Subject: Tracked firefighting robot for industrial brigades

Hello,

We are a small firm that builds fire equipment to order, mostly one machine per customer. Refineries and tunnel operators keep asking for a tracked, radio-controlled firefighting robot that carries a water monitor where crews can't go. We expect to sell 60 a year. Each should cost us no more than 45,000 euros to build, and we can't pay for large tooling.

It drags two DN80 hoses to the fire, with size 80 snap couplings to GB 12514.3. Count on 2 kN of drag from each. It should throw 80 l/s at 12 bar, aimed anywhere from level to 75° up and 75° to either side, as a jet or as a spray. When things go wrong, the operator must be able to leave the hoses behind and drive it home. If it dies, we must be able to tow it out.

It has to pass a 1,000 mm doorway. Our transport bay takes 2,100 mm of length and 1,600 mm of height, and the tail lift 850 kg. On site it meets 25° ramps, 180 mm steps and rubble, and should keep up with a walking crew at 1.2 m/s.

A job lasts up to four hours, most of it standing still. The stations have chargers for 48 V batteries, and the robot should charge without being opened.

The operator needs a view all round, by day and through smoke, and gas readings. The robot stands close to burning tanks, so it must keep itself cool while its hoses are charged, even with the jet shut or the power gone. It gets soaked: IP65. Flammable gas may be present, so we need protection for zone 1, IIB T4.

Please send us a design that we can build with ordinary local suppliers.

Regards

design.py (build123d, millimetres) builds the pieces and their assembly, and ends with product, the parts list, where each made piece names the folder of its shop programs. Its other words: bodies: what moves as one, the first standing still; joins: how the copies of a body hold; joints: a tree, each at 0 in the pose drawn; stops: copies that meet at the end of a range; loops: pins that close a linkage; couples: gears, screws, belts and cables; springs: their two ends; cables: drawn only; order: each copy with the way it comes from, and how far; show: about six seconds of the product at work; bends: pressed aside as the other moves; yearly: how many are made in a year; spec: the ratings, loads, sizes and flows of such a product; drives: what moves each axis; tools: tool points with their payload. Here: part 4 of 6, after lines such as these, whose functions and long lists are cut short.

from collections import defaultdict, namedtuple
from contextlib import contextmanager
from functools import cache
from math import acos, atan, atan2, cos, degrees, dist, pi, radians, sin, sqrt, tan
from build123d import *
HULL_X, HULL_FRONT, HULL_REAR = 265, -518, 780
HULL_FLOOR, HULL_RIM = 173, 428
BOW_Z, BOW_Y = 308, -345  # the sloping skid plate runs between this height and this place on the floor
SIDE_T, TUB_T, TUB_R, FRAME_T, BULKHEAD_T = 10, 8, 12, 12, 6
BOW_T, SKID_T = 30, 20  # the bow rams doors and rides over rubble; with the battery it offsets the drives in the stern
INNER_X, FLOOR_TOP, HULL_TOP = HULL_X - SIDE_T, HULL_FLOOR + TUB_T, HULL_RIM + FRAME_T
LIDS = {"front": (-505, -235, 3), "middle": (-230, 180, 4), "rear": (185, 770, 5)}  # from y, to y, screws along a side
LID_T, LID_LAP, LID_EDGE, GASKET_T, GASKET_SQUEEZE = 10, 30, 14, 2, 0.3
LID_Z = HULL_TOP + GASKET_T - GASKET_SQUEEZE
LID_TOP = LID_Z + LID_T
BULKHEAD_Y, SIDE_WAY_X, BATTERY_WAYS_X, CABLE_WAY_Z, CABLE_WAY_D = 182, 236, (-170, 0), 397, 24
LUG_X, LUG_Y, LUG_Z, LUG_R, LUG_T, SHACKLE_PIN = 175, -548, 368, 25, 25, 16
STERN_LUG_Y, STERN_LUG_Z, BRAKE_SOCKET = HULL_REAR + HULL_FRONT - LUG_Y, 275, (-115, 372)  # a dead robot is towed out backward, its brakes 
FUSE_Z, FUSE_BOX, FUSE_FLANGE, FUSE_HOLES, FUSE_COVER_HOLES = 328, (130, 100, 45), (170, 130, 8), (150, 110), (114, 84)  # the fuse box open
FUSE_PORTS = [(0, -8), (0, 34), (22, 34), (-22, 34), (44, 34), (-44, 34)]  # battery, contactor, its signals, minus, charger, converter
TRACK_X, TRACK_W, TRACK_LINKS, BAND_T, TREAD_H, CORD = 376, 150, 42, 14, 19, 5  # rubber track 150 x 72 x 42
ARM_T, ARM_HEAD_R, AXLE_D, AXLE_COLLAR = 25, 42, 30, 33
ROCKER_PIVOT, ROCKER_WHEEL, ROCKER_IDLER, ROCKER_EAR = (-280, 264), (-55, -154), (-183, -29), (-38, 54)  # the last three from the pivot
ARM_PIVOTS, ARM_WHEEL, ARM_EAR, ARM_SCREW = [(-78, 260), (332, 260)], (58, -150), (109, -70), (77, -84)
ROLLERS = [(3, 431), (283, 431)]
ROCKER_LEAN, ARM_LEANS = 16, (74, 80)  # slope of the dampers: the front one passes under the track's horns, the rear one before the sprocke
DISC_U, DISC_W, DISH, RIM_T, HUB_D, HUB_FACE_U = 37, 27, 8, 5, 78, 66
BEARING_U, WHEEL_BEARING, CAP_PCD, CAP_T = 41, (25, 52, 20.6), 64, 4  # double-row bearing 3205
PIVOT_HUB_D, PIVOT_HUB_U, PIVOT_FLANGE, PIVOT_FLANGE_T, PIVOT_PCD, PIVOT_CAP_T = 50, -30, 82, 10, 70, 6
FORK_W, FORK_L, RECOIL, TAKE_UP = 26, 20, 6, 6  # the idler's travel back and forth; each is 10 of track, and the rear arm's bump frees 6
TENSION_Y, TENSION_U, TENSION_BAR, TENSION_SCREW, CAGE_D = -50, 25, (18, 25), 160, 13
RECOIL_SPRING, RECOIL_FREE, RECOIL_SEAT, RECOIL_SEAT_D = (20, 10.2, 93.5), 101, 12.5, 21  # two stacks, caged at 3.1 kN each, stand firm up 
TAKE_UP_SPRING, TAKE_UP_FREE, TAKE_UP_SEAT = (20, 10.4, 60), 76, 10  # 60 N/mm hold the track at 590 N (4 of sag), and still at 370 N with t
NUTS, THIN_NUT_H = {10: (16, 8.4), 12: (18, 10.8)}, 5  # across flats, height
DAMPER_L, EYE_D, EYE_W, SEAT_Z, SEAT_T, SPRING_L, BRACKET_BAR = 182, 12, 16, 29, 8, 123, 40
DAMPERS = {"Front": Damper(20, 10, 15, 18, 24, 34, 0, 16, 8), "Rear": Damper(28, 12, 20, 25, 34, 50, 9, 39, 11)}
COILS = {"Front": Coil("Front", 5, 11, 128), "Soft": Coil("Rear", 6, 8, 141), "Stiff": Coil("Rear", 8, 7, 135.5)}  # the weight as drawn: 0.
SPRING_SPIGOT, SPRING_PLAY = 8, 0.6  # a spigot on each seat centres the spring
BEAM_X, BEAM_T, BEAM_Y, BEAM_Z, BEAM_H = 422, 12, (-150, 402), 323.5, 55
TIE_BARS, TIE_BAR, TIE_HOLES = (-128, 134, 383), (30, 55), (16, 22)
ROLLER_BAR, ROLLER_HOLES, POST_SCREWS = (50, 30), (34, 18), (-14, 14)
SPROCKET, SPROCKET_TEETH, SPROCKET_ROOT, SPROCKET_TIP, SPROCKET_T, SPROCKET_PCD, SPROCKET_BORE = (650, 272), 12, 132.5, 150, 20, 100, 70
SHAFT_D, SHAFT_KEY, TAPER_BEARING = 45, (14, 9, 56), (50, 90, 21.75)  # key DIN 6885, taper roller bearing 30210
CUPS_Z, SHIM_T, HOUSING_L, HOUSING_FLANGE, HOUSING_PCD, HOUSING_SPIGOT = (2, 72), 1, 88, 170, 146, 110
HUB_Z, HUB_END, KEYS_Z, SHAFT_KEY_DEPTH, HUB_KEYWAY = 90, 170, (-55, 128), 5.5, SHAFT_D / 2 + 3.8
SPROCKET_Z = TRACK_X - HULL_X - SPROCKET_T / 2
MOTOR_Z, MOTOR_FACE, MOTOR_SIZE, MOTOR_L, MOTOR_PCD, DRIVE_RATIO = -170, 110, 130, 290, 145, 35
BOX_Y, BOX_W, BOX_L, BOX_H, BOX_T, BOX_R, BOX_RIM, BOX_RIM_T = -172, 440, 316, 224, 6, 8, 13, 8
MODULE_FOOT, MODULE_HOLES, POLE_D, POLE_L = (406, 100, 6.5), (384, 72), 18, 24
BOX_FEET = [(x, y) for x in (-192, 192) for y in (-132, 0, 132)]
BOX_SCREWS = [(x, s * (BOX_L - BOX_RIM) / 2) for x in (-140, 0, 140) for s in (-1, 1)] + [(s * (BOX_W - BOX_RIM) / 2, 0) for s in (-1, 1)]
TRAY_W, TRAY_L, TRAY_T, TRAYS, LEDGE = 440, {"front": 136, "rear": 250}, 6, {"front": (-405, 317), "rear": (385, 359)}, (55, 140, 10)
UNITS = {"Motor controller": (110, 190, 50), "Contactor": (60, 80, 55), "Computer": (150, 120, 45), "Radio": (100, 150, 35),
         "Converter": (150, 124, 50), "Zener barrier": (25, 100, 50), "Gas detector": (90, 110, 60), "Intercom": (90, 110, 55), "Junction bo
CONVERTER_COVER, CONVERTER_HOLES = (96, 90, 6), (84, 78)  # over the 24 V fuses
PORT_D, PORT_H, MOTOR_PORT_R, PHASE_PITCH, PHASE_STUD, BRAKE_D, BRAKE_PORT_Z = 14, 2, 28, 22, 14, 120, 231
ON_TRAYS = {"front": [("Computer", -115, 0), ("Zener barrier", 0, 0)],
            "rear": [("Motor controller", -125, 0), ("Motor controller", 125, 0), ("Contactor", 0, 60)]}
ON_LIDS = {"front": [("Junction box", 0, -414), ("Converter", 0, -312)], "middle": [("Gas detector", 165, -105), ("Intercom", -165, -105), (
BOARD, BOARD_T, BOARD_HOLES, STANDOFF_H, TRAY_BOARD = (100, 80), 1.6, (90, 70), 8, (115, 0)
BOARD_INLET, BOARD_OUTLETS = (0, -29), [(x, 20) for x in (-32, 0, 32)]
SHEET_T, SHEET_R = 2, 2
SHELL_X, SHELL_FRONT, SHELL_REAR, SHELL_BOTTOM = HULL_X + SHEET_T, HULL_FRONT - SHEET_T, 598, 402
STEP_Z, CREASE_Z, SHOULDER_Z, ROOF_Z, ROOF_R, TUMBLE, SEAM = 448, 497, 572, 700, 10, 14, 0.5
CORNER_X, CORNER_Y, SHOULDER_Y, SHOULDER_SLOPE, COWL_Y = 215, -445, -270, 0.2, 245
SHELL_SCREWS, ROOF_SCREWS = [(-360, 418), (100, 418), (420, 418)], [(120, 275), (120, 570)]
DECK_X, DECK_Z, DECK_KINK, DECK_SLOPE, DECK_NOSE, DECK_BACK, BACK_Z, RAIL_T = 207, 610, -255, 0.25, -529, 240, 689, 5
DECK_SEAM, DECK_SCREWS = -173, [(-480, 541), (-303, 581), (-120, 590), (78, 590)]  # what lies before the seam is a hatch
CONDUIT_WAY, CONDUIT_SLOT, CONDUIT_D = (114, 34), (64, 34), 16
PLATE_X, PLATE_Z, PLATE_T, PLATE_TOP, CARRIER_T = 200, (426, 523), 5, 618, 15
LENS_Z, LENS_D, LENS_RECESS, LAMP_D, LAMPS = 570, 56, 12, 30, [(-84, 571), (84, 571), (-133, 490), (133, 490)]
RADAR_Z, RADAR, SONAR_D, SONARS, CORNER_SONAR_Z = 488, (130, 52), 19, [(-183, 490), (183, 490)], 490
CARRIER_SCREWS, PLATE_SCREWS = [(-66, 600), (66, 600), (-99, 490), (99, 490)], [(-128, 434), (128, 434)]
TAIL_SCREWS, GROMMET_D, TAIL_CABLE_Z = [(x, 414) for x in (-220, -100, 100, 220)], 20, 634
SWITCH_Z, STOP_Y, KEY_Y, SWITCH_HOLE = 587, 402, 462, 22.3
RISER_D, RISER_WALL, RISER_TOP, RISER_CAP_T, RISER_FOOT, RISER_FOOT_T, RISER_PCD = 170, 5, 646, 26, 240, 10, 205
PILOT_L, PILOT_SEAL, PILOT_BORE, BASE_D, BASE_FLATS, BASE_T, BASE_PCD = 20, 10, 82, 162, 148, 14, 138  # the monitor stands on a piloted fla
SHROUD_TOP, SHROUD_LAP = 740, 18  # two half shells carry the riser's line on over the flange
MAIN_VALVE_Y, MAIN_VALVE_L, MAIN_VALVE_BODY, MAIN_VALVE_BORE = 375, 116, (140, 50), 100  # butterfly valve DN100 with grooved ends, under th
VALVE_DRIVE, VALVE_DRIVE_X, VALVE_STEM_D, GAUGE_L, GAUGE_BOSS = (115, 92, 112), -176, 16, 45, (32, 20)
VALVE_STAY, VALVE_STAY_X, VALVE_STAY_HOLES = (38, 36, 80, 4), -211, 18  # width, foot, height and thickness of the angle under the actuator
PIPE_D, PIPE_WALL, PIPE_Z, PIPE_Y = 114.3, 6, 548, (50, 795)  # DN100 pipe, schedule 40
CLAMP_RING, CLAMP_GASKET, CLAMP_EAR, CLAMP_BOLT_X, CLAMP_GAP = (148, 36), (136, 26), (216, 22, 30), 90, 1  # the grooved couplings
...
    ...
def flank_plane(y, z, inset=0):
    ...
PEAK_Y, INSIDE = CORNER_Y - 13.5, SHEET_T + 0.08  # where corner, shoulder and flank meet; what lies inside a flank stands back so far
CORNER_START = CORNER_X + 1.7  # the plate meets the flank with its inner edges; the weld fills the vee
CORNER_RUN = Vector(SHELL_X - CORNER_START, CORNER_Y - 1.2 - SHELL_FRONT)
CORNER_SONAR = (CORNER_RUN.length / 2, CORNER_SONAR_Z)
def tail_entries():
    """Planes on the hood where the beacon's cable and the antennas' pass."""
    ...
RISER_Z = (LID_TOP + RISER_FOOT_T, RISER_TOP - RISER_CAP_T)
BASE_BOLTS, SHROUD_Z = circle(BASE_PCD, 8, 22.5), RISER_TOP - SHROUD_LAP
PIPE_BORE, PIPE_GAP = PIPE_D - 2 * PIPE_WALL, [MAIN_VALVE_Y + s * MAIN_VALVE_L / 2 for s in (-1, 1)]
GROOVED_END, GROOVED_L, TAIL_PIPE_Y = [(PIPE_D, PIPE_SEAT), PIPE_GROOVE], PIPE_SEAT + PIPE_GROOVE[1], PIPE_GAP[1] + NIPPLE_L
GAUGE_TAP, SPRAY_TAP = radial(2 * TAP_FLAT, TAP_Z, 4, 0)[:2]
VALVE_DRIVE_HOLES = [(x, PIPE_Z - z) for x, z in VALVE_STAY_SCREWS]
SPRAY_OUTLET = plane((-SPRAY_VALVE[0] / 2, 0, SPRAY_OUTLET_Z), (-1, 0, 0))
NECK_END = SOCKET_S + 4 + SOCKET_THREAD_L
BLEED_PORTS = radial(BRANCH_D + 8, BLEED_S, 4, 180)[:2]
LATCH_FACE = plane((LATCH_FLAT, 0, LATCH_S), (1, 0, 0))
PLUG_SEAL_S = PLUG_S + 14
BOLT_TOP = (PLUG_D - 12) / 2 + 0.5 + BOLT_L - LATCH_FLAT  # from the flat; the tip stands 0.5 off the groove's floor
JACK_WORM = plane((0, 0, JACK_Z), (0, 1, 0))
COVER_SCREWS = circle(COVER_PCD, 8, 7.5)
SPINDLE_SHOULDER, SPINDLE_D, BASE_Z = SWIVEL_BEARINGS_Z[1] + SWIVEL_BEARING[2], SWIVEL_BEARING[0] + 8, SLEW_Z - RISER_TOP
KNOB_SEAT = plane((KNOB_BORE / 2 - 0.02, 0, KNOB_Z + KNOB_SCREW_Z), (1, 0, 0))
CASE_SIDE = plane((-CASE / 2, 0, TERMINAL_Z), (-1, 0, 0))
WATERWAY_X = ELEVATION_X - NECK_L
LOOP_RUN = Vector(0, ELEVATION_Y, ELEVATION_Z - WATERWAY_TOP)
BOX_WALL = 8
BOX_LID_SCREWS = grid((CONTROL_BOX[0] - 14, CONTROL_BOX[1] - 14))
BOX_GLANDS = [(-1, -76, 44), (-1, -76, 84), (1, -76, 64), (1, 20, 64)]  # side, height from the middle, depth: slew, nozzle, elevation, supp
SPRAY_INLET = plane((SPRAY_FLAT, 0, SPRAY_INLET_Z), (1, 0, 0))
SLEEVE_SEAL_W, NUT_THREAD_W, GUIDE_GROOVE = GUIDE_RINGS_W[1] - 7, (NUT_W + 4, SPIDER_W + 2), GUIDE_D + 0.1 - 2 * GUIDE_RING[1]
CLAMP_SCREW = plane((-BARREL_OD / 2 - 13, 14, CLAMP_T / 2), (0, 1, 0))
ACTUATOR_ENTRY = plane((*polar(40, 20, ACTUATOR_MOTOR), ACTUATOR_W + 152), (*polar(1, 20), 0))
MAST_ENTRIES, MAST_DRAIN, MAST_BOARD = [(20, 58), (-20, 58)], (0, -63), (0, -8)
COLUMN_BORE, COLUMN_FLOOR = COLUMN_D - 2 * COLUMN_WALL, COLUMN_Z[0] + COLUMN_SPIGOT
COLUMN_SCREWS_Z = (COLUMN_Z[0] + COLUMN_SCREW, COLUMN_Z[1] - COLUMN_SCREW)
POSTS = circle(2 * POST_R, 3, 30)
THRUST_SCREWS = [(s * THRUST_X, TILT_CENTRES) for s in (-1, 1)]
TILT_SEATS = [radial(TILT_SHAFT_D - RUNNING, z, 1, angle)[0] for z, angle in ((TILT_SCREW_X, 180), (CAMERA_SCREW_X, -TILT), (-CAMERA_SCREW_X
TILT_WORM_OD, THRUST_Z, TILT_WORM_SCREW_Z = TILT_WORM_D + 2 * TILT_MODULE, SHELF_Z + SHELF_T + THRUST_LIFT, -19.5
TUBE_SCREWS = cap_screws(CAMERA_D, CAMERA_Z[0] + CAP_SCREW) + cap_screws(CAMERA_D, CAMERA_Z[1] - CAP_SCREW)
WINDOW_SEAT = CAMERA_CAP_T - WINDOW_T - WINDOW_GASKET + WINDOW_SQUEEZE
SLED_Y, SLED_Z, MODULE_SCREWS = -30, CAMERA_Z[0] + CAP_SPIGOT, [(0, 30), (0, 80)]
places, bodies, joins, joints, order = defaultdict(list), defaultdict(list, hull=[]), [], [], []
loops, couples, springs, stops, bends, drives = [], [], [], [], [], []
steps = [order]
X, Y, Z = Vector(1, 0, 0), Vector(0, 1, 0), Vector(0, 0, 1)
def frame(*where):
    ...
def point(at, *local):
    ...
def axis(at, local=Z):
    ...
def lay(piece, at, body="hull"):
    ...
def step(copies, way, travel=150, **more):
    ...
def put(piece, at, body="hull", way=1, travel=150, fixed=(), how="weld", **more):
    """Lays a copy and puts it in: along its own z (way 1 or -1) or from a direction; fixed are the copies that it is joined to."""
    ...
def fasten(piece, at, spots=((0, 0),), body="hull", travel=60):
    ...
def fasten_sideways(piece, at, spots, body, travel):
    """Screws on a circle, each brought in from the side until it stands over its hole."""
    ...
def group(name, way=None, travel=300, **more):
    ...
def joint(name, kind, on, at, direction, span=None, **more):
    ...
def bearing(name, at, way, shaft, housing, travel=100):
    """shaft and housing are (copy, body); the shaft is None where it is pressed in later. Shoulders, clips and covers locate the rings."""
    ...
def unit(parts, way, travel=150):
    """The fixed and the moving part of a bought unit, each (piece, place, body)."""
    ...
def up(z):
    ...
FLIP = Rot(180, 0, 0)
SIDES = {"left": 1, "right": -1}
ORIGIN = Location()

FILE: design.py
def outward(s, yz, x=TRACK_X):
    return frame((s * x, *yz), (s, 0, 0))


def upright(x, yz=(0, 0)):
    return frame((x, *yz), (1, 0, 0))


def stations():
    """Name, pivot, ear, damper slope and spring of the three sprung stations of a side.
    The track's tension holds the rocker on its damper's rebound stop; it gives when the track's nose meets a step."""
    yield "rocker", ROCKER_PIVOT, ROCKER_EAR, ROCKER_LEAN, "Front"
    for name, pivot, lean, spring in zip(("middle arm", "rear arm"), ARM_PIVOTS, ARM_LEANS, ("Soft", "Stiff")):
        yield name, pivot, ARM_EAR, lean, spring


pins, tyres, ports = {}, defaultdict(list), defaultdict(list)
LUGS_AT = [frame((s * LUG_X, y, z), X * way, Y * way) for y, z, way in ((LUG_Y, LUG_Z, 1), (STERN_LUG_Y, STERN_LUG_Z, -1)) for s in SIDES.values()]


def weld_hull():
    tub = put("Hull tub", ORIGIN)
    walls = [put("Hull side", upright(s * (HULL_X - SIDE_T / 2) - SIDE_T / 2), way=X * s, fixed=[tub]) for s in SIDES.values()]
    skid = put("Skid plate", frame((0, BOW_Y, HULL_FLOOR), (0, -cos(BOW_SLOPE), sin(BOW_SLOPE))), fixed=[tub, *walls])
    bow = put("Bow plate", upright(0, (HULL_FRONT + BOW_T / 2, (BOW_Z + HULL_RIM) / 2)), way=-Y, fixed=[skid, *walls])
    put("Bow weight", upright(0), way=-Y, fixed=[skid])
    bulkhead = put("Bulkhead", frame((0, BULKHEAD_Y, 0), -Y), way=Z, travel=300, fixed=[tub, *walls])
    for s, wall in zip(SIDES.values(), walls):
        for y, z in TRAYS.values():
            put("Tray ledge", frame((s * INNER_X, y, z), Z, X * s), fixed=[wall])
        for y in TIE_BARS:
            put("Tie bar", outward(s, (y, BEAM_Z), HULL_X), fixed=[wall])
        for y, _ in ROLLERS:
            put("Roller bar", outward(s, (y, BEAM_Z), HULL_X), fixed=[wall])
        for name, pivot, ear, lean, *_ in stations():  # the rear bracket is turned round, to clear the sprocket
            put("Damper bracket", frame((s * TRACK_X, *plus(pivot, damper_top(ear, lean))), Z * (-s if name == "rear arm" else s), X * s), way=X * s, fixed=[wall])
    for at in LUGS_AT:
        put("Tow lug", at, way=axis(at, -X), fixed=[bow if at.position.Y < 0 else tub])
    put("Top frame", up(HULL_RIM), fixed=[tub, bow, *walls, bulkhead])  # the bulkhead carries the frame where the jet's recoil presses on it
    for x in (-SIDE_WAY_X, *BATTERY_WAYS_X, SIDE_WAY_X):
        put("Bulkhead grommet", frame((x, BULKHEAD_Y + BULKHEAD_T / 2, CABLE_WAY_Z), Y), travel=20, fixed=[bulkhead], how="snap")


def fit_pivot_pins(s):
    for pivot in PIVOTS:
        pins[s, pivot], inside = put("Pivot pin", outward(s, pivot)), outward(-s, pivot, -INNER_X)
        put("Pin washer", inside, path=[list(X * (-150 * s)), [0, 120, 0], [0, 0, 300]])
        fasten("Cap screw M16x35", inside * up(6), travel=150)


def fit_drive(side, s):
    at, turning, rotor = outward(s, SPROCKET, HULL_X), f"{side} track", f"{side} rotor"
    motor_at = at * REDUCER_INPUT.location
    ports["Drive motor"].append([motor_at * face.location for face in MOTOR_PORTS])
    with group(f"{side} gear motor", path=[list(X * (-43 * s)), [0, 0, 350]]):
        _, output, pinion = unit([("Reducer", at, "hull"), ("Reducer output", at, turning), ("Reducer input", motor_at, rotor)], axis(at))
        motor = unit([("Drive motor", motor_at, "hull"), ("Drive rotor", motor_at, rotor)], axis(motor_at))
        fasten("Cap screw M8x25", motor_at * up(12), circle(MOTOR_PCD, 4, 45))
    with group(f"{side} drive shaft", X * s):
        shaft = put("Drive shaft", at, turning)
        cups = [at * up(CUPS_Z[0]), at * up(CUPS_Z[1]) * FLIP]
        rings = []
        for cup in cups:
            rings.append(unit([("Taper bearing cup", cup, "hull"), ("Taper bearing cone", cup, turning)], axis(cup, -Z)))
            joins.append([rings[-1][1], shaft, "press"])
        housing = put("Bearing housing", at, travel=220, fixed=[r[0] for r in rings], how="press")
        put("Shaft seal", at * up(HOUSING_L - 8), fixed=[housing], how="press")
        for z in KEYS_Z:
            put("Key 14x9x56", at * frame((SHAFT_D / 2 - SHAFT_KEY_DEPTH, 0, z), X, Z), turning, fixed=[shaft], how="press")
        put("Bearing shim", at * up(CUPS_Z[0] - SHIM_T), way=-1)  # peeled until the shaft has 0.05 of end play
    fasten("Cap screw M10x35", at * up(12), circle(HOUSING_PCD, 6))
    joint(turning, "hinge", "hull", at.position, X)
    joint(rotor, "hinge", "hull", motor_at.position, Y)
    couples.append({"follows": rotor, "drive": turning, "ratio": DRIVE_RATIO * s, "between": [pinion, output], "unit": True})
    drives.append({"joint": turning, "by": motor, "rated": 310, "peak": 520, "speed": 514, "brake": True})  # the controllers hold the peak to what the idler's springs withstand


def fit_sprocket(side, s):
    at, turning = outward(s, SPROCKET, HULL_X), f"{side} track"
    with group(f"{side} sprocket", X * s):
        put("Sprocket hub", at, turning)
        sprocket = put("Sprocket", at * up(SPROCKET_Z), turning, -1)
        fasten("Cap screw M10x30", at * up(SPROCKET_Z) * FLIP, circle(SPROCKET_PCD, 6), turning)
    put("Hub washer", at * up(HUB_END), turning)
    fasten("Hex bolt M12x30", at * up(HUB_END + 6), body=turning)
    return sprocket


def fit_discs(name, s, yz, axle_copy, carrier, kind, tyre="Wheel tyre"):
    """The twin discs of one axle, each on its own bearing."""
    for place, way in (("outer", s), ("inner", -s)):
        at, body = frame((s * TRACK_X, *yz), X * way), f"{name} {place} disc"
        with group(body, X * way, 30):
            wheel = put(f"{kind} disc", at, body)
            tyres[s].append((body, put(tyre, at, body, fixed=[wheel], how="glue")))
            bearing("Bearing 3205", at * up(BEARING_U), 1, (axle_copy, carrier), (wheel, body))
        put("Circlip 25", at * up(BEARING_U + WHEEL_BEARING[2]), carrier, travel=12, fixed=[axle_copy], how="snap")
        put("Wheel cap", at, body, travel=12)
        fasten("Cap screw M5x12", at * up(HUB_FACE_U + CAP_T), circle(CAP_PCD, 6), body, 14)
        joint(body, "hinge", carrier, at.position, X)


def fit_idler(side, s, arm):
    """Each recoil spring is caged on its guide bolt between a sleeve and a nut. The bolts are screwed out until the springs touch the idler's axle, and locked.
    The take-up spring keeps the track taut; only a blow or a jammed stone drives the idler back."""
    rocker, body, centre = f"{side} rocker", f"{side} idler", plus(ROCKER_PIVOT, ROCKER_IDLER)
    put("Tension bar", upright(s * TRACK_X, plus(ROCKER_PIVOT, (TENSION_Y, ROCKER_IDLER[1]))), rocker, fixed=[arm])
    at, spots = frame((s * TRACK_X, *centre), Y), [(-TENSION_U, 0), (TENSION_U, 0)]
    head, seat, bar = at * up(-AXLE_COLLAR / 2 - TAKE_UP), RECOIL_SEAT + RECOIL_SPRING[2], TENSION_Y - TENSION_BAR[0] / 2 - ROCKER_IDLER[0]
    spring = put("Take-up spring", at * up(TAKE_UP_SEAT), rocker, -1)
    springs.append({"copy": spring, "from": [body, point(at, 0, 0, TAKE_UP_SEAT)], "to": [rocker, point(at, 0, 0, TAKE_UP_SEAT + TAKE_UP_SPRING[2])]})
    with group(body, -Y, 200):
        axle_copy = put("Idler axle", outward(s, centre), body)
        fasten("Cage sleeve", head, spots, rocker)
        bolts = fasten(f"Cap screw M10x{TENSION_SCREW}", head * FLIP, spots, rocker, 180)
        for spring, p in zip(fasten("Recoil spring", at * up(RECOIL_SEAT), spots, rocker, 150), spots):
            springs.append({"copy": spring, "from": [body, point(at, *p, RECOIL_SEAT)], "to": [rocker, point(at, *p, seat)]})  # it stays on its sleeve when the idler goes forward
        fasten("Locknut M10", at * up(seat), spots, rocker)
        fasten("Thin nut M10", at * up(bar - THIN_NUT_H), spots, rocker)
    fit_discs(body, s, centre, axle_copy, body, "Front")
    joint(body, "slide", rocker, at.position, Y, (-TAKE_UP, RECOIL))
    stops.extend({"joint": body, "at": end, "between": [axle_copy, other]} for end, other in ((-TAKE_UP, bolts[0]), (RECOIL, arm)))


def fit_station(side, s, name, pivot, ear, lean, rate):
    at, body, rocker, kind = outward(s, pivot), f"{side} {name}", name == "rocker", COILS[rate].damper
    travel = (-DAMPERS[kind].droop, DAMPERS[kind].bump)
    swing = [arm_swing(ear, lean, pushed) for pushed in travel]
    with group(body, X * s):
        arm = put("Rocker" if rocker else "Trailing arm", upright(s * TRACK_X, pivot), body)
        if rocker:
            fit_idler(side, s, arm)
        else:
            fasten("Cap screw M8x16", outward(s, plus(pivot, ARM_SCREW), TRACK_X + ARM_T / 2), body=body)
        wheel = plus(pivot, ROCKER_WHEEL if rocker else ARM_WHEEL)
        axle_copy = put("Wheel axle", outward(s, wheel), body, fixed=[arm], how="press")
        hub = put("Pivot hub", at, body)
        for seat in (at * up(PIVOT_FACE_U), at * up(PIVOT_HUB_U) * FLIP):
            put("Pivot bush", seat, body, fixed=[hub], how="press")
        fit_discs(f"{body} wheel", s, wheel, axle_copy, body, "Front" if rocker else "Wheel")
    put("Circlip 30", at * up(PIVOT_CLIP_U), fixed=[pins[s, pivot]], how="snap")
    put("Pivot cap", at, body)
    fasten("Cap screw M5x30", at * up(PIVOT_FACE_U + PIVOT_CAP_T), circle(PIVOT_PCD, 6), body)
    low, top, tube, rod = plus(pivot, ear), plus(pivot, damper_top(ear, lean)), f"{body} damper", f"{body} damper rod"
    strut = frame((s * TRACK_X, *low), (0, *polar(1, lean)), X * s)
    put("Ear sleeve", outward(s, low), rod)
    swung = -12 if rocker else 14  # the eye goes up between the bracket's ears; then the fork swings onto the arm
    with group(tube, turn={"at": [s * TRACK_X, *top], "axis": list(X), "angle": swung}, path=[[0, *polar(-28, lean + swung)], list(X * (200 * s))]):
        parts = unit([(f"{kind} damper", strut, tube), (f"{kind} damper rod", strut, rod), (f"{kind} bump stop", strut * up(SEAT_Z + SPRING_SPIGOT), rod)], axis(strut))
        spring = put(f"{rate} spring", strut * up(SEAT_Z), travel=200)
        put("Front spring seat" if rocker else "Spring seat", strut * up(SEAT_Z + SPRING_L), tube)
        length = 6 if rocker else 10
        fasten(f"Set screw M4x{length}", strut * frame((DAMPERS[kind].tube / 2 + length - 0.02, 0, SEAT_Z + SPRING_L + SEAT_T / 2), X), body=tube)
        put("Damper eye", strut * up(DAMPER_L), tube)
        put("Damper sleeve", outward(s, top))
    fasten("Cap screw M8x40", outward(s, low, TRACK_X + ARM_T / 2 + 7.3), body=rod)
    fasten("Cap screw M8x40", outward(s, top, TRACK_X + EYE_W / 2 + 12))
    joint(body, "hinge", "hull", at.position, X, sorted(swing))
    lines = [damper_line(ear, lean, end) for end in (0, *swing)]
    leans = [degrees(atan2(line.Y, line.X)) - lean for line in lines]
    joint(tube, "hinge", "hull", (s * TRACK_X, *top), X, (min(leans), max(leans)))
    joint(rod, "slide", tube, strut.position, axis(strut), travel)
    loops.append({"between": [rod, body], "at": list(strut.position), "axis": list(X)})
    springs.append({"copy": spring, "from": [rod, point(strut, 0, 0, SEAT_Z)], "to": [tube, point(strut, 0, 0, SEAT_Z + SPRING_L)]})
    stops.extend({"joint": body, "at": end, "between": parts[:2]} for end in swing)
    bends.append([parts[2], parts[0]])


def fit_running_gear(side, s):
    for name, (y, z) in zip(("front", "rear"), ROLLERS):
        with group(f"{side} {name} roller", Z):
            post = put("Roller post", upright(s * TRACK_X, (y, z)))
            axle_copy = put("Wheel axle", outward(s, (y, z)), fixed=[post], how="press")
            fit_discs(f"{side} {name} roller", s, (y, z), axle_copy, "hull", "Roller", "Roller tyre")
        fasten("Cap screw M8x45", frame((s * TRACK_X, y, BEAM_Z - ROLLER_BAR[1] / 2), -Z, Y), [(p, 0) for p in POST_SCREWS])
    for station in stations():
        fit_station(side, s, *station)
    sprocket = fit_sprocket(side, s)
    put("Outer beam", outward(s, (0, BEAM_Z), BEAM_X))
    fasten("Countersunk screw M6x25", outward(s, (0, BEAM_Z), BEAM_X + BEAM_T), beam_screws())
    track = lay("Track", upright(s * TRACK_X))
    step([track], None, in_place="wound")  # endless: it is levered on with the guide bolts run in, the arms strapped up and the roller posts loose
    couples.extend({"follows": body, "drive": f"{side} track", "between": [tyre, sprocket], "belt": track} for body, tyre in tyres[s])


def fit_board(at, body="hull"):
    ports["Driver board"].append([at * Pos(*p, STANDOFF_H + BOARD_T) for p in (BOARD_INLET, *BOARD_OUTLETS)])
    fasten("Board standoff", at, grid(BOARD_HOLES), body)
    put("Driver board", at * up(STANDOFF_H), body, travel=220)
    fasten("Cap screw M3x6", at * up(STANDOFF_H + BOARD_T), grid(BOARD_HOLES), body)


def fit_unit(at, screw_, name, x, y):
    put(name, at * Pos(x, y))
    ports[name].append([at * Pos(x, y) * face.location for face in sockets(name)])
    fasten(screw_, at * up(4), unit_screws(name, x, y))
    if name == "Converter":
        top = at * Pos(x, y, UNITS[name][2])
        put("Converter cover", top)
        fasten("Cap screw M5x16", top * up(CONVERTER_COVER[2]), grid(CONVERTER_HOLES))


def fit_stern():
    at, socket_at, t = STERN.location * Pos(0, FUSE_Z), STERN.location * Pos(*BRAKE_SOCKET), FUSE_FLANGE[2]
    put("Fuse", at)
    ports["Fuse"].append([at * Pos(*p, -FUSE_BOX[2] - PORT_H) * FLIP for p in FUSE_PORTS])
    fasten("Cap screw M6x16", at * up(t), grid(FUSE_HOLES))
    put("Fuse cover", at * up(t))
    fasten("Cap screw M5x16", at * up(2 * t), grid(FUSE_COVER_HOLES))
    put("Brake socket", socket_at)
    put("Switch nut", socket_at * up(-TUB_T) * FLIP, travel=40)


def fit_battery():
    """The box is filled and shut on the bench, lowered through the middle opening, slid forward and screwed down from below."""
    floor = Pos(0, BOX_Y, FLOOR_TOP)
    top = floor * up(BOX_H + BOX_RIM_T + BOX_T)
    with group("battery box", path=[[0, LIDS["middle"][0] + LID_LAP + 8 + BOX_L / 2 - BOX_Y, 0], [0, 0, 350]]):
        tub = put("Battery tub", floor)
        ends = [put("Battery end", floor * upright(s * (BOX_W - BOX_T) / 2 - BOX_T / 2), way=X * s, fixed=[tub]) for s in (1, -1)]
        put("Battery rim", floor * up(BOX_H), fixed=[tub, *ends])
        for turn in (0, 180):
            put("Battery module", floor * Rot(0, 0, turn) * Pos(0, MODULE_Y, BOX_T), travel=300)
        fasten("Cap screw M6x12", floor * up(BOX_T + MODULE_FOOT[2]), MODULE_FEET)
        for face in BOX_ENTRIES:
            put("Cable gland", floor * face.location)
        with group("battery lid", Z):
            cover = put("Battery lid", top * up(-BOX_T))
            for p in BOX_VENTS:
                put("Vent grommet", top * Pos(*p), travel=20, fixed=[cover], how="snap")
        fasten("Cap screw M5x12", top, BOX_SCREWS)
    fasten("Countersunk screw M6x16", BELLY.location, BOX_FEET)


def fit_electrics():
    fit_battery()
    for bay, (y, z) in TRAYS.items():
        top = Pos(0, y, z + TRAY_T)
        put(f"{bay.title()} tray", top * up(-TRAY_T))
        fasten("Cap screw M6x16", top, tray_screws(bay))
        for item in ON_TRAYS[bay]:
            fit_unit(top, "Cap screw M4x10", *item)
    fit_board(Pos(0, *TRAYS["front"]) * Pos(*TRAY_BOARD, TRAY_T))
    fit_stern()
    for lid in LIDS:
        put(f"{lid.title()} gasket", up(HULL_TOP))
        put(f"{lid.title()} lid", up(LID_Z))
        fasten("Cap screw M8x20", up(LID_TOP), lid_screws(lid))
        fasten({"front": "Lid socket", "middle": "Battery vent", "rear": "Cable gland"}[lid], up(LID_TOP), lid_entries(lid))
        for item in ON_LIDS[lid]:
            fit_unit(up(LID_TOP), "Cap screw M4x8", *item)
    fasten("Lid plug", up(LID_TOP), lid_entries("front"))


SLEW_AT = frame((0, 0, SLEW_Z), -Z, X)
ELEVATION_AT = frame((ELEVATION_X, ELEVATION_Y, ELEVATION_Z), X, -Z)
JET = Vector(0, -cos(radians(ELEVATION)), sin(radians(ELEVATION)))
NOZZLE_AT = frame((0, ELEVATION_Y, ELEVATION_Z), JET, X)
ACTUATOR_AT = NOZZLE_AT * Rot(0, 0, ACTUATOR_TURN)
Y_AT = Pos(0, PIPE_Y[1], PIPE_Z) * Rot(-DROOP, 0, 0) * Pos(0, TRUNK_L)
BRANCH_AT = {s: Y_AT * frame((0, 0, 0), (*polar(1, 90 - s * SPLAY), 0), -Z) for s in SIDES.values()}
SPRAYER_AT = Pos(SPRAYER_X, 0, BOSS_Z) * Rot(0, 0, -10)
MAIN_VALVE_AT = frame((0, MAIN_VALVE_Y, PIPE_Z), Y)
NIPPLE_AT = MAIN_VALVE_AT * up(MAIN_VALVE_L / 2) * Rot(0, 0, TAP_TURN)
SPRAY_VALVE_AT = NIPPLE_AT * SPRAY_TAP.location
GAUGES_AT = {"supply": NIPPLE_AT * GAUGE_TAP.location, "riser": frame((0, RISER_WALL + 2 - RISER_D / 2 - GAUGE_BOSS[1], PIPE_Z), -Y)}
BOX_AT = frame((CONTROL_BOX_AT[0], WATERWAY_D / 2 + BOX_PLATE_T, CONTROL_BOX_AT[1]), Y, -X)
WORM_AT = {"slew": frame((WORM_X, 0, SLEW_Z - WORM_Z), Y, -X), "elevation": frame((ELEVATION_X + WORM_Z, ELEVATION_Y, ELEVATION_Z - WORM_X), Y, Z)}


def fit_coupling(at):
    bolts = both_sides([(CLAMP_BOLT_X, 0)])
    for half in (at, at * Rot(0, 0, 180)):
        put("Coupling half", half, way=axis(half, Y))
    fasten("Hex bolt M12x60", at * frame((0, CLAMP_EAR[1], 0), Y), bolts)
    fasten("Locknut M12", at * frame((0, -CLAMP_EAR[1], 0), -Y), bolts)


def fit_pipework():
    seams = [frame((0, y, PIPE_Z), Y) for y in PIPE_GAP]
    with group("pipework", Z, 400):
        foot = put("Riser foot", up(LID_TOP))
        riser = put("Riser", up(RISER_Z[0]), fixed=[foot])
        put("Main pipe", frame((0, PIPE_Y[0], PIPE_Z), Y), fixed=[riser])
        put("Riser cap", up(RISER_TOP), fixed=[riser])
        put("Sensor boss", GAUGES_AT["riser"] * up(-GAUGE_BOSS[1]), fixed=[riser])
        put("Coupling gasket", seams[0])
        valve = unit([("Main valve", MAIN_VALVE_AT, "hull"), ("Main valve disc", MAIN_VALVE_AT, "main valve")], Y)
        put("Coupling gasket", seams[1])
        with group("manifold", Y):  # of aluminium, since it hangs behind the last road wheel
            stub = put("Tail pipe", frame((0, TAIL_PIPE_Y, PIPE_Z), Y))
            put("Tail nipple", NIPPLE_AT, way=-1, fixed=[stub])
            put("Pipe saddle", ORIGIN, way=-1, fixed=[stub])
            fork = put("Y-piece", Y_AT, way=axis(Y_AT, Y), fixed=[stub])
            necks = [at * Rot(0, 0, 45 * (s - 1)) for s, at in BRANCH_AT.items()]  # one plug on top, one outward
            for at in necks:
                put("Inlet neck", at, fixed=[fork])
            for at in [neck * face.location for neck in necks for face in BLEED_PORTS]:
                put("Bleed plug", at)
        for at in seams:
            fit_coupling(at)
        for at in GAUGES_AT.values():
            put("Pressure sensor", at)
        put("Spray valve", SPRAY_VALVE_AT)
        put("Hose end", SPRAY_VALVE_AT * SPRAY_OUTLET.location)
    # The valve is only open or shut; the pump sets the pressure. The weight holds the bow down with 2,200 N m, and the jet may use two thirds of that:
    # 12 bar from 30 degrees of elevation up, 7.5 bar at 15, 5.7 level and 5 at -10. The higher of the two sensors' readings bars the monitor from going lower,
    # and keeps the valve shut if it lies lower. The valve also shuts, in 6 s against water hammer, on a stop, on loss of radio or power, and if the bow rises.
    # The sprayer's valve is open without power and is fed before it, so a stranded robot stays cooled while its hoses are charged.
    joint("main valve", "hinge", "hull", MAIN_VALVE_AT.position, X, (0, 90))
    drives.append({"joint": "main valve", "by": valve, "rated": 60, "peak": 80, "speed": 15})
    fasten("Cap screw M10x20", up(RISER_Z[0]), RISER_SCREWS, travel=400)
    fasten("Cap screw M8x16", up(LID_TOP + SADDLE_T), SADDLE_SCREWS)
    put("Valve stay", ORIGIN)
    fasten("Cap screw M6x12", MAIN_VALVE_AT * up(VALVE_DRIVE[2] / 2 + VALVE_STAY[3]), VALVE_DRIVE_HOLES)
    fasten("Cap screw M6x12", up(LID_TOP + VALVE_STAY[3]), VALVE_STAY_FEET, travel=30)
    for side, s in SIDES.items():
        at, plug, latch = BRANCH_AT[s], f"{side} hose", f"{side} latch"
        put("Check valve", at * up(NECK_END - VALVE_L))
        put("Inlet gasket", at * up(NECK_END))
        put("Inlet socket", at)
        with group(plug, axis(at)):
            tail = put("Hose plug", at, plug)
            put("O-ring 85x3", at * up(PLUG_SEAL_S), plug, -1, fixed=[tail], how="snap")
            put("Hose coupling", at, plug)
        latch_at = at * LATCH_FACE.location
        wheel_at = latch_at * JACK_WORM.location
        with group(latch, axis(latch_at)):
            jack, pin, wheel = unit([("Latch jack", latch_at, "hull"), ("Latch pin", latch_at, latch), ("Latch wheel", wheel_at, f"{latch} wheel")], axis(latch_at))
            bolt = put("Latch bolt", latch_at * frame((0, 0, BOLT_TOP - BOLT_L), -X, Z), latch, axis(latch_at, -Z))
        fasten("Cap screw M4x20", latch_at * up(LATCH_BLOCK[2]), grid(LATCH_SCREWS))
        # With the pump stopped, 2 kN of drag and 1 bar left in the hose hold the bolt with 2 kN of friction; the jack draws it, and the robot drives off the hose.
        # The plug also swivels all round
        joint(plug, "slide", "hull", at.position, axis(at), (0, SOCKET_S + SOCKET_L - PLUG_S), comes_out=True, after={latch: LATCH_TRAVEL}, holds_by=[bolt, tail])
        joint(latch, "slide", "hull", latch_at.position, axis(latch_at), (0, LATCH_TRAVEL))
        joint(f"{latch} wheel", "hinge", "hull", wheel_at.position, axis(wheel_at))
        couples.append({"follows": f"{latch} wheel", "drive": latch, "ratio": 360 * JACK_TURNS, "between": [wheel, pin], "unit": True})
        drives.append({"joint": latch, "by": [jack, pin], "rated": 2500, "peak": 2500, "speed": 1.5})


FRONT_AT = frame((0, SHELL_FRONT, 0), -Y)
PANEL_AT = flank_plane(0, SWITCH_Z, INSIDE).location
CHARGE_AT = Rot(0, 0, 180) * flank_plane(-KEY_Y, SWITCH_Z, INSIDE).location

MAST_AT = Pos(0, MAST_Y)


def corner_at(s):
    """The corner plate's place; on the right the same plate is turned over."""
    run = Vector(s * CORNER_RUN.X, CORNER_RUN.Y).normalized()
    return frame((s * CORNER_START, SHELL_FRONT, 0), run.cross(Z), run) * up(SHEET_T * (s < 0))


def fit_covers():
    with group("tail", Z, 400):
        hood = put("Tail hood", ORIGIN)
        for side, s in SIDES.items():
            put(f"{side.title()} cheek", ORIGIN, way=X * s, fixed=[hood])
        for face in tail_entries():
            put("Grommet", face.location, fixed=[hood], how="snap")
        put("Switch panel", PANEL_AT)
        for name, y in (("Stop button", STOP_Y), ("Key switch", KEY_Y)):
            put(name, PANEL_AT * Pos(y, 0, SHEET_T))
            put("Switch nut", PANEL_AT * Pos(y, 0, -SHEET_T) * FLIP)
        put("Charging socket", CHARGE_AT)
        put("Switch nut", CHARGE_AT * up(-SHEET_T) * FLIP)
    fasten("Button screw M5x10", frame((0, HULL_REAR + SHEET_T, 0), Y, -X), TAIL_SCREWS)
    with group("mast bridge", Z, 400):
        put("Mast bridge", ORIGIN)
        with group("pedestal", Z):
            tube = put("Pedestal", MAST_AT * up(BRIDGE_TOP))
            put("Pedestal foot", MAST_AT * up(BRIDGE_TOP), way=-1, fixed=[tube])
            put("Pedestal flange", MAST_AT * up(PEDESTAL_TOP - FLANGE_T), fixed=[tube])
        under = up(BRIDGE_TOP - BRIDGE_T) * Rot(0, 180, 0)
        fasten("Cap screw M8x16", under, grid(FOOT_HOLES, (0, MAST_Y)))
        for p in MAST_ENTRIES:
            put("Cable gland", MAST_AT * Pos(*p, BRIDGE_TOP) * FLIP)
        put("Breather drain", MAST_AT * Pos(*MAST_DRAIN, BRIDGE_TOP) * FLIP)
        beacon = Pos(0, BEACON_Y, BRIDGE_TOP)
        unit([("Beacon", beacon, "hull"), ("Beacon dome", beacon * up(104), "hull"), ("Beacon cage", beacon * up(104), "hull")], Z)
        fasten("Cap screw M6x16", under, circle(BEACON_PCD, 2, 0, (0, BEACON_Y)))
        for x, length in ANTENNAS:
            put("Long antenna" if length > 500 else "Short antenna", Pos(x, ANTENNA_Y, BRIDGE_TOP))
    fasten("Cap screw M8x16", up(LID_TOP + BRIDGE_T), BRIDGE_FEET)
    for side, s in SIDES.items():
        lean = {"at": [s * SHELL_X, 0, SHELL_BOTTOM], "axis": list(Y), "angle": 17 * s}  # it leans out and lifts past the track
        with group(f"{side} shell", turn=lean, path=[[25 * s, 0, 120], [400 * s, 0, 0]]):
            flank = put(f"{side.title()} flank", ORIGIN)
            sill = put("Corner step", up(STEP_Z) if s > 0 else up(STEP_Z + SHEET_T) * Rot(0, 180, 0), path=[[0, 0, 5], [0, -100, 0]], fixed=[flank])
            corner = put("Corner plate", corner_at(s), way=s, fixed=[flank, sill])
            shoulder = put(f"{side.title()} shoulder", ORIGIN, fixed=[flank])
            put("Deck rail", upright(s * (DECK_X - SHEET_T - RAIL_T / 2) - RAIL_T / 2), way=X * -s, fixed=[shoulder])
            put("Cowl front", frame((0, COWL_Y + SHEET_T * (s > 0), 0), Y * -s, X * s), way=X * -s, travel=300, fixed=[flank])
            put("Range sensor", corner_at(s) * Pos(*CORNER_SONAR) * (ORIGIN if s > 0 else up(-SHEET_T) * FLIP), fixed=[corner], how="glue")
        fasten("Button screw M5x10", outward(s, (0, 0), SHELL_X), [(y, s * z) for y, z in SHELL_SCREWS])
        fasten("Button screw M5x8", up(ROOF_Z), [(s * x, y) for x, y in ROOF_SCREWS])
    with group("deck", Z, 400):
        deck = put("Deck", ORIGIN)
        put("Conduit grommet", Pos(*CONDUIT_WAY, DECK_Z), fixed=[deck], how="snap")
    with group("deck hatch", Z, 400):
        hatch = put("Deck hatch", ORIGIN)
        put("Nose hood", ORIGIN, way=-Y, travel=300, fixed=[hatch])
    for s in SIDES.values():
        fasten("Button screw M5x8", outward(s, (0, 0), DECK_X), [(y, s * z) for y, z in DECK_SCREWS])
    face = FRONT_AT * up(PLATE_T)
    with group("front plate", -Y):
        plate = put("Front plate", FRONT_AT)
        carrier = put("Sensor carrier", FRONT_AT, way=-1)
        fasten("Button screw M5x16", face, CARRIER_SCREWS)
        for name, spots, seat in (("Driving camera", [(0, LENS_Z)], carrier), ("Lamp", LAMPS, carrier), ("Radar", [(0, RADAR_Z)], plate), ("Range sensor", SONARS, plate)):
            joins.extend([copy, seat, "glue"] for copy in fasten(name, face, spots))
        put("Driving lens", face * Pos(0, LENS_Z))
    fasten("Button screw M5x16", face, PLATE_SCREWS)
    for at in LUGS_AT:
        put("Shackle", at, way=-Y if at.position.Y < 0 else -Z)  # at the bow the weight lies below
        put("Shackle pin", at, travel=70)


def stack_spindle(spindle, at, body, housing):
    """Cover, bearings, wheel and circlip go onto a swivel's spindle from its free end."""
    with group(f"{spindle} cover", axis(at, -Z), 150):
        cover = put("Swivel cover", at, "slew")
        put("O-ring 108x3", at * up(SWIVEL_L + COVER_T / 2), "slew", fixed=[cover], how="snap")
    bearing("Swivel bearing", at * up(SWIVEL_BEARINGS_Z[1]), -1, (spindle, body), (housing, "slew"))
    put("Key 8x7x20", at * frame((SWIVEL_BEARING[0] / 2 - SWIVEL_KEY_DEPTH, 0, WORM_Z), X, Z), body, fixed=[spindle], how="press")
    wheel = put("Worm wheel", at * up(WORM_Z), body, -1)
    bearing("Swivel bearing", at * up(SWIVEL_BEARINGS_Z[0]), -1, (spindle, body), (housing, "slew"))
    put("Circlip 100", at * up(SWIVEL_BEARINGS_Z[0] - 3), body, -1, fixed=[spindle], how="snap")
    return wheel


def case_entry(name):
    way = 1 if name == "slew" else -1
    return WORM_AT[name] * frame((0, way * CASE / 2, BARREL_L + CASE_ENTRY_Z), Y * way)


def fit_worm(name, wheel, housing):
    at, body = WORM_AT[name], f"{name} worm"
    worm = put("Worm", at, body, -1, 200, lead=pi * WORM_MODULE)
    steps[-1][-1]["at"] = list(at.position)
    for end in (at, at * FLIP):
        bearing("Bearing 7003", end * up(WORM_BEARING_Z), 1, (worm, body), (housing, "slew"), 80)  # face to face; the spacers are turned to length until no end play is left
        put("Worm spacer", end * up(WORM_BEARING_Z + WORM_BEARING[2]), "slew", travel=70)
    with group(f"{name} worm cap", -Y, 50):
        cap = put("Worm cap", at * FLIP * up(BARREL_L), "slew")
        put("Worm seal", at * FLIP * up(BARREL_L), "slew", -1, fixed=[cap], how="press")
    fasten("Cap screw M4x16", at * FLIP * up(BARREL_L + WORM_CAP_T), circle(BARREL_PCD, 4, 45), "slew", 20)
    put("Knob", at * up(KNOB_Z), body, -1, 35)
    fasten("Set screw M5x16", at * seated(KNOB_SEAT, 5, SEAT_DEPTH, 16), body=body, travel=18)
    base = at * up(BARREL_L)
    with group(f"{name} motor", Y, 60):
        put("Motor plate", base, "slew")
        motor = unit([("Monitor motor", base * up(MOTOR_PLATE_T) * FLIP, "slew"), ("Monitor motor shaft", base * up(MOTOR_PLATE_T) * FLIP, body)], axis(at))
        fasten("Countersunk screw M4x20", base * FLIP, circle(35, 4), "slew")
    fasten("Cap screw M4x20", base * up(MOTOR_PLATE_T), circle(BARREL_PCD, 4, 45), "slew")
    with group(f"{name} motor case", Y, 200):
        case = put("Motor case" if name == "slew" else "Elevation case", base, "slew")
        put("Motor case end", base * up(CASE_L), "slew", fixed=[case])
        put("Conduit fitting", case_entry(name), "slew")
        cover = put("Terminal cover", base * CASE_SIDE.location, "slew")
        put("Rating plate", base * CASE_SIDE.location * up(TERMINAL[2]), "slew", fixed=[cover], how="glue")
        fasten("Cap screw M4x20", base * CASE_SIDE.location * up(TERMINAL[2] - 4), grid(TERMINAL_HOLES), "slew")
    for way in (1, -1):
        fasten("Button screw M5x10", base * frame((0, way * CASE / 2, MOTOR_PLATE_T / 2), Y * way), body="slew", travel=12)
    joint(body, "hinge", "slew", at.position, axis(at))
    couples.append({"follows": body, "drive": name, "ratio": WHEEL_TEETH, "between": [worm, wheel]})
    drives.append({"joint": name, "by": motor, "rated": 135, "peak": 190, "speed": 6})  # 6 N m x 53 x 0.43 at 2.5 A; the peak takes 3.5 A, and the board gives 3.6


def box_gland(k):
    side, y, z = BOX_GLANDS[k]
    return BOX_AT * frame((side * CONTROL_BOX[0] / 2, y, z), X * side)


def weld_turret():
    elbow = put("Top elbow", frame((0, 0, WATERWAY_TOP), -Y), "slew")
    run = LOOP_RUN.normalized()
    loop = put("Waterway loop", frame(Vector(WATERWAY_X, 0, WATERWAY_TOP) + LOOP_RUN / 2, run.cross(-X), run), "slew", -X, fixed=[elbow])
    put("Box plate", BOX_AT * up(-BOX_PLATE_T), "slew", fixed=[elbow])
    housings = [put("Swivel housing", at, "slew", fixed=[pipe]) for at, pipe in ((SLEW_AT, elbow), (ELEVATION_AT, loop))]
    for at, housing in zip((SLEW_AT, ELEVATION_AT), housings):
        put("O-ring 100x3", at * up(SEAL_Z), "slew", fixed=[housing], how="snap")
        put("Grease nipple", at * frame((0, -SWIVEL_D / 2, NIPPLE_Z), -Y), "slew")
    return housings


def fit_monitor():
    """The monitor is built on the bench and bolted onto the riser."""
    with group("monitor", Z):
        housings = weld_turret()
        with group("outlet", X):
            outlet = put("Outlet elbow", frame((0, ELEVATION_Y, ELEVATION_Z), X.cross(JET), X), "elevation")
            spindle = put("Elevation spindle", ELEVATION_AT, "elevation", -1, fixed=[outlet])
            adapter = put("Nozzle adapter", NOZZLE_AT, "elevation", fixed=[outlet])
            put("O-ring 102x3", NOZZLE_AT * up(NUT_W + 2), "elevation", fixed=[adapter], how="snap")
            elevation_wheel = stack_spindle(spindle, ELEVATION_AT, "elevation", housings[1])
        fasten_sideways("Hex bolt M6x20", ELEVATION_AT * up(SWIVEL_L + COVER_T), COVER_SCREWS, "slew", 21)
        with group("slew spindle", -Z):
            spindle = put("Slew spindle", SLEW_AT)
            put("Base flange", SLEW_AT * up(BASE_Z - BASE_T), fixed=[spindle])
            slew_wheel = stack_spindle(spindle, SLEW_AT, "hull", housings[0])
            put("O-ring 95x3", SLEW_AT * up(BASE_Z + PILOT_SEAL), fixed=[spindle], how="snap")
        fasten_sideways("Hex bolt M6x20", SLEW_AT * up(SWIVEL_L + COVER_T), COVER_SCREWS, "slew", 21)
        fit_worm("elevation", elevation_wheel, housings[1])
        fit_worm("slew", slew_wheel, housings[0])
        with group("control box", Y):
            put("Control box", BOX_AT, "slew")
            fit_board(BOX_AT * up(BOX_WALL), "slew")
            for k in range(len(BOX_GLANDS)):
                put("Conduit fitting", box_gland(k), "slew")
        fasten("Cap screw M6x16", BOX_AT * up(BOX_WALL), grid(BOX_HOLES), "slew", 150)
        put("Control box lid", BOX_AT * up(CONTROL_BOX[2]), "slew")
        fasten("Cap screw M6x20", BOX_AT * up(CONTROL_BOX[2] + BOX_WALL), BOX_LID_SCREWS, "slew")
    for p in BASE_BOLTS:
        put("Hex bolt M10x30", Pos(*p, RISER_TOP + BASE_T), path=[[0, 0, 40], [0, p[1] * 80 / abs(p[1]), 0]])
    for s in SIDES.values():
        put("Riser shroud", up(SHROUD_Z) * Rot(0, 0, 90 - 90 * s), path=[[0, s * RISER_D / 2, 0], [300, 0, 0]])
    for face in radial(RISER_D, RISER_TOP - SHROUD_LAP / 2, 4, 45):
        fasten("Button screw M4x10", face.location, travel=15)
    put("Screw plug", Pos(GAUGE_X, 0, BOSS_Z), "slew")
    put("Spray foot", SPRAYER_AT, "slew")
    put("Hose end", SPRAYER_AT * SPRAY_INLET.location, "slew")
    put("Spray head", SPRAYER_AT * up(SPRAY_FOOT_H), "slew")
    put("Spray cap", SPRAYER_AT * up(SPRAY_FOOT_H), "slew")
    joint("slew", "hinge", "hull", SLEW_AT.position, Z, (-90, 90))
    joint("elevation", "hinge", "slew", ELEVATION_AT.position, -X, (-10 - ELEVATION, 90 - ELEVATION))


def fit_nozzle():
    with group("nozzle", JET):
        barrel = put("Nozzle body", NOZZLE_AT, "elevation")
        with group("baffle", -JET, 350):
            put("Baffle stem", NOZZLE_AT, "elevation")
            put("Baffle", NOZZLE_AT, "elevation")
            fasten("Cap screw M12x130", NOZZLE_AT * up(MOUTH_W + 8), body="elevation", travel=150)
            put("Spider", NOZZLE_AT * up(SPIDER_W), "elevation", -1)
            fasten("Cap screw M12x30", NOZZLE_AT * up(SPIDER_W) * FLIP, body="elevation")
        put("Actuator clamp", ACTUATOR_AT * up(CLAMP_W), "elevation", travel=320, fixed=[barrel], how="clamp")
        fasten("Cap screw M6x25", ACTUATOR_AT * up(CLAMP_W) * CLAMP_SCREW.location, body="elevation")
        put("O-ring 87x3", NOZZLE_AT * up(SLEEVE_SEAL_W), "elevation", fixed=[barrel], how="snap")
        for w in GUIDE_RINGS_W:
            put("Guide ring", NOZZLE_AT * up(w + 0.1) * Rot(0, 0, 90), "elevation", fixed=[barrel], how="snap")
        put("Pattern sleeve", ACTUATOR_AT, "pattern")
        actuator = unit([("Actuator", ACTUATOR_AT, "elevation"), ("Actuator rod", ACTUATOR_AT, "pattern")], axis(ACTUATOR_AT, X))
        fasten("Cap screw M6x25", ACTUATOR_AT * up(CLAMP_W) * FLIP, [(x, -y) for x, y in ACTUATOR_SCREWS], "elevation")
        fasten("Cap screw M8x50", ACTUATOR_AT * frame((ROD_R + 10, 0, ROD_W - 18), X), body="pattern")
        put("Conduit fitting", ACTUATOR_AT * ACTUATOR_ENTRY.location, "elevation")
    joint("pattern", "slide", "elevation", point(NOZZLE_AT, 0, 0, SLEEVE_W), JET, (-SLEEVE_TRAVEL, 0))
    drives.append({"joint": "pattern", "by": actuator, "rated": 1500, "peak": 1500, "speed": 5})  # turning the sheet of water into a jet pushes the sleeve back with 750 N


PAN_AT = MAST_AT * Rot(0, 0, PAN)
TILT_AT = PAN_AT * up(TILT_Z) * Rot(90 - TILT, 0, 0)  # z looks forward, y up
TILT_SHAFT_AT = PAN_AT * frame((0, 0, TILT_Z), X, -Z)


def fit_small_motor(name, at, plate, body, turning):
    motor = unit([(f"{name} motor", at * Rot(0, 0, 45), body), (f"{name} motor shaft", at, turning)], -Z)
    fasten("Cap screw M3x12", at * up(plate), circle(SMALL_MOTOR_PCD, 4, 45), body)
    return motor


def fit_camera(s):
    """One tube; s is 1 for the thermal camera on the left."""
    at, boss_at = TILT_AT * Pos(s * CAMERA_X), TILT_AT * frame((0, 0, 0), X * s, -Y)
    with group(f"camera {s}", axis(boss_at)):
        tube = put("Camera tube", at * Rot(0, 0, 90 + 90 * s), "tilt")
        boss = put("Camera boss", boss_at, "tilt", -1, fixed=[tube])
        for z in HOOD_POSTS:
            put("Hood post", at * frame((0, CAMERA_D / 2, z), Y), "tilt", fixed=[tube])
        put("O-ring 18x2", boss_at * up(BOSS_SEAL_X), "tilt", -1, fixed=[boss], how="snap")
        with group(f"camera insert {s}", axis(at, -Z)):
            rear = put("Rear cap", at * up(CAMERA_Z[0]) * FLIP, "tilt")
            put("O-ring 104x2", at * up(CAMERA_Z[0] + CAP_SEAL), "tilt", fixed=[rear], how="snap")
            put("Camera sled", at, "tilt")
            fasten("Cap screw M4x8", at * up(SLED_Z + 2), [(-14, 0), (14, 0)], "tilt")
            put("Thermal camera" if s > 0 else "Zoom camera", at, "tilt", axis(at, Y))
            fasten("Cap screw M4x8", at * frame((0, SLED_Y - 2, 0), -Y), MODULE_SCREWS, "tilt")
        front = at * up(CAMERA_Z[1]) * Rot(0, 0, -90)
        with group(f"window cap {s}", axis(at)):
            cap = put("Window cap", front, "tilt")
            put("O-ring 104x2", front * up(-CAP_SEAL), "tilt", -1, fixed=[cap], how="snap")
        for face in TUBE_SCREWS:
            fasten("Button screw M4x10", at * face.location, body="tilt", travel=20)
        put("Window gasket", front * up(WINDOW_SEAT), "tilt")
        put("Germanium window" if s > 0 else "Glass window", front * up(CAMERA_CAP_T - WINDOW_T), "tilt")
        put("Window guard" if s > 0 else "Window ring", front * up(CAMERA_CAP_T), "tilt")
        fasten("Countersunk screw M3x8", front * up(CAMERA_CAP_T + RING_T), circle(WINDOW_PCD, 6, 30), "tilt")
        if s > 0:
            put("Temperature probe", front * Pos(WIPER_R, 0, CAMERA_CAP_T - 30), "tilt", fixed=[cap], how="glue")
        else:
            wiper_at = front * Pos(WIPER_R, 0) * Rot(0, 0, 50)
            wiper = unit([("Wiper drive", wiper_at, "tilt"), ("Wiper arm", wiper_at, "wiper")], axis(at))
            joins.append([wiper[0], cap, "glue"])
            put("Wiper blade", wiper_at, "wiper", axis(wiper_at, Y), 20, fixed=[wiper[1]], how="glue")
            joint("wiper", "hinge", "tilt", wiper_at.position, axis(at), (-90, 0))
            drives.append({"joint": "wiper", "by": wiper, "rated": 0.1, "peak": 0.2, "speed": 120})
        put("Camera hood", at, "tilt", axis(at, Y))
        fasten("Button screw M4x6", at * frame((0, HOOD_R + HOOD_T, 0), Y, -X), [(0, z) for z in HOOD_POSTS], "tilt")
    fasten("Set screw M5x12", TILT_SHAFT_AT * seated(TILT_SEATS[1 if s > 0 else 2], 5, TILT_SEAT, 12), body="tilt")


def fit_camera_head():
    fit_board(MAST_AT * Pos(*MAST_BOARD, BRIDGE_TOP + FLANGE_T))
    floor, motor_at = MAST_AT * up(PEDESTAL_TOP), MAST_AT * Pos(PAN_CENTRES, 0, PEDESTAL_TOP)
    with group("pan unit", Z):
        carrier = put("Pan carrier", MAST_AT)
        upper, _ = bearing("Bearing 6205", MAST_AT * up(PAN_BEARINGS_Z[1]), 1, (None, "pan"), (carrier, "hull"))
        put("Pan seal", MAST_AT * up(PAN_BODY_TOP + 10 - PAN_SEAL[2]), fixed=[carrier], how="press")
        spindle = put("Pan spindle", PAN_AT, "pan", fixed=[upper], how="press")  # against a sleeve that reaches the inner ring through the empty lower seat
        bearing("Bearing 6205", MAST_AT * up(PAN_BEARINGS_Z[0]), -1, (spindle, "pan"), (carrier, "hull"))  # by both rings at once; a stepped anvil backs spindle and carrier
        put("O-ring 120x2", PAN_AT * up(COLUMN_Z[0] + COLUMN_SEAL), "pan", fixed=[spindle], how="snap")
        wheel_at = MAST_AT * up(PAN_GEAR_Z) * Rot(0, 0, 180 / PAN_TEETH)
        wheel = put("Pan gear", wheel_at, "pan", -1)
        fasten("Set screw M6x8", wheel_at * frame((PAN_BEARING[0] / 2 + 8, 0, PAN_SCREW_Z), X), body="pan")
        put("Circlip 25", MAST_AT * up(PAN_GEAR_Z - 1.2), "pan", -1, fixed=[spindle], how="snap")
        put("Pan body", MAST_AT, way=-1)
        fasten("Cap screw M4x16", MAST_AT * up(PAN_BODY_TOP + 10), circle(PAN_RING_PCD, 6))
        with group("pan floor", -Z):
            put("Pan floor", floor)
            put("Home sensor", MAST_AT * Pos(-HOME_R, 0, PAN_GEAR_Z - 1), way=-1)
            motor = fit_small_motor("Pan", motor_at, PAN_FLOOR_T, "hull", "pan pinion")
            pinion_at = MAST_AT * Pos(PAN_CENTRES, 0, PAN_GEAR_Z)
            pinion = put("Pan pinion", pinion_at, "pan pinion")
            fasten("Set screw M4x5", pinion_at * frame((8.5, 0, -4), X), body="pan pinion")
        fasten("Cap screw M5x16", floor * FLIP, circle(PAN_FLOOR_PCD, 6, 30))
        ring = unit([("Slip ring", floor, "hull"), ("Slip ring rotor", floor, "pan")], -Z)
        joins.append([ring[1], spindle, "glue"])  # with soft silicone, so that it can be drawn
        fasten("Cap screw M4x8", floor * up(-3) * FLIP, circle(SLIP_RING_PCD, 3, 60))
    fasten("Cap screw M8x16", floor * up(PAN_FLOOR_T), circle(MAST_PCD, 6), travel=18)
    joint("pan", "hinge", "hull", floor.position, Z)
    joint("pan pinion", "hinge", "hull", motor_at.position, Z)
    couples.append({"follows": "pan pinion", "drive": "pan", "ratio": -PAN_TEETH / PAN_PINION_TEETH, "between": [pinion, wheel]})
    drives.append({"joint": "pan", "by": motor, "rated": 8, "peak": 16, "speed": 40})

    fasten("Shelf post", PAN_AT * up(COLUMN_FLOOR), POSTS, "pan")
    worm_at = PAN_AT * Pos(0, TILT_CENTRES, TILT_Z) * Rot(0, 0, -90)
    with group("tilt drive", Z):
        put("Tilt shelf", PAN_AT * up(SHELF_Z), "pan")
        motor = fit_small_motor("Tilt", worm_at * up(SHELF_Z - TILT_Z), SHELF_T, "pan", "tilt worm")
        worm = put("Tilt worm", worm_at, "tilt worm")
        fasten("Fork spacer", PAN_AT * up(SHELF_Z + SHELF_T), THRUST_SCREWS, "pan")
        put("Thrust fork", PAN_AT * up(THRUST_Z), "pan", axis(PAN_AT, Y))
        fasten("Cap screw M3x16", PAN_AT * up(THRUST_Z + THRUST_T), THRUST_SCREWS, "pan")
        fasten("Set screw M4x6", worm_at * frame((9.5, 0, TILT_WORM_SCREW_Z), X), body="tilt worm")
    fasten("Cap screw M5x12", PAN_AT * up(SHELF_Z + SHELF_T), POSTS, "pan")
    ends = [PAN_AT * frame((0, 0, TILT_Z), X * s) for s in (1, -1)]
    with group("column", Z):
        column = put("Column", PAN_AT, "pan")
        bosses = [put("Tilt boss", end, "pan", fixed=[column]) for end in ends]
        for end, boss in zip(ends, bosses):
            put("O-ring 18x3.5", end * up(TILT_BOSS_X[0] + 7.5), "pan")
            put("Tilt bush", end * up(TILT_BOSS_X[1]), "pan", fixed=[boss], how="press")
    for face in radial(COLUMN_D, COLUMN_SCREWS_Z[0]):
        fasten("Button screw M4x10", PAN_AT * face.location, body="pan")
    wheel_at = PAN_AT * frame((0, 0, TILT_Z), X, Z)
    wheel = put("Tilt wheel", wheel_at, "tilt", path=[axis(PAN_AT, Y * -6), [0, 0, 200]])
    put("Tilt shaft", TILT_SHAFT_AT, "tilt", travel=220)
    fasten("Set screw M5x8", TILT_SHAFT_AT * seated(TILT_SEATS[0], 5, TILT_SEAT, 8), body="tilt")
    with group("column cap", Z):
        lid = put("Column cap", PAN_AT, "pan")
        put("O-ring 120x2", PAN_AT * up(COLUMN_Z[1] - COLUMN_SEAL), "pan", -1, fixed=[lid], how="snap")
    for face in radial(COLUMN_D, COLUMN_SCREWS_Z[1]):
        fasten("Button screw M4x10", PAN_AT * face.location, body="pan")
    for s in SIDES.values():
        fit_camera(s)
    joint("tilt", "hinge", "pan", wheel_at.position, axis(PAN_AT, -X), (-90 - TILT, 90 - TILT))
    joint("tilt worm", "hinge", "pan", worm_at.position, Z)
    couples.append({"follows": "tilt worm", "drive": "tilt", "ratio": TILT_TEETH, "between": [worm, wheel]})
    drives.append({"joint": "tilt", "by": motor, "rated": 12, "peak": 24, "speed": 19.5})  # 1 N m x 40, less the friction of worm and fork


# Every screw is set in locking sealant, and every flange and pin on the hull's walls, the pedestal's and pan body's flat joints, the motor
# cases' covers, the battery's lid, the fuse box and the control box's feet are bedded in liquid gasket, so that nothing shakes loose and no thread leaks.
# The battery's fuses and isolator are reached from outside, at the stern; the 24 V fuses and the front lid's plugs under the deck hatch, behind four screws.
# With the deck raised 45 on the riser, the flanks come off past monitor and tracks, and the front lid lifts on its leads' loops. The battery is charged
# in place; to change it or a track drive, monitor, mast, tail and pipework are lifted off, each in one piece.
weld_hull()
for side_, sign_ in SIDES.items():
    fit_pivot_pins(sign_)
for side_, sign_ in SIDES.items():
    fit_drive(side_, sign_)
fit_electrics()
fit_pipework()
for side_, sign_ in SIDES.items():
    fit_running_gear(side_, sign_)
fit_covers()
fit_monitor()
fit_nozzle()
fit_camera_head()
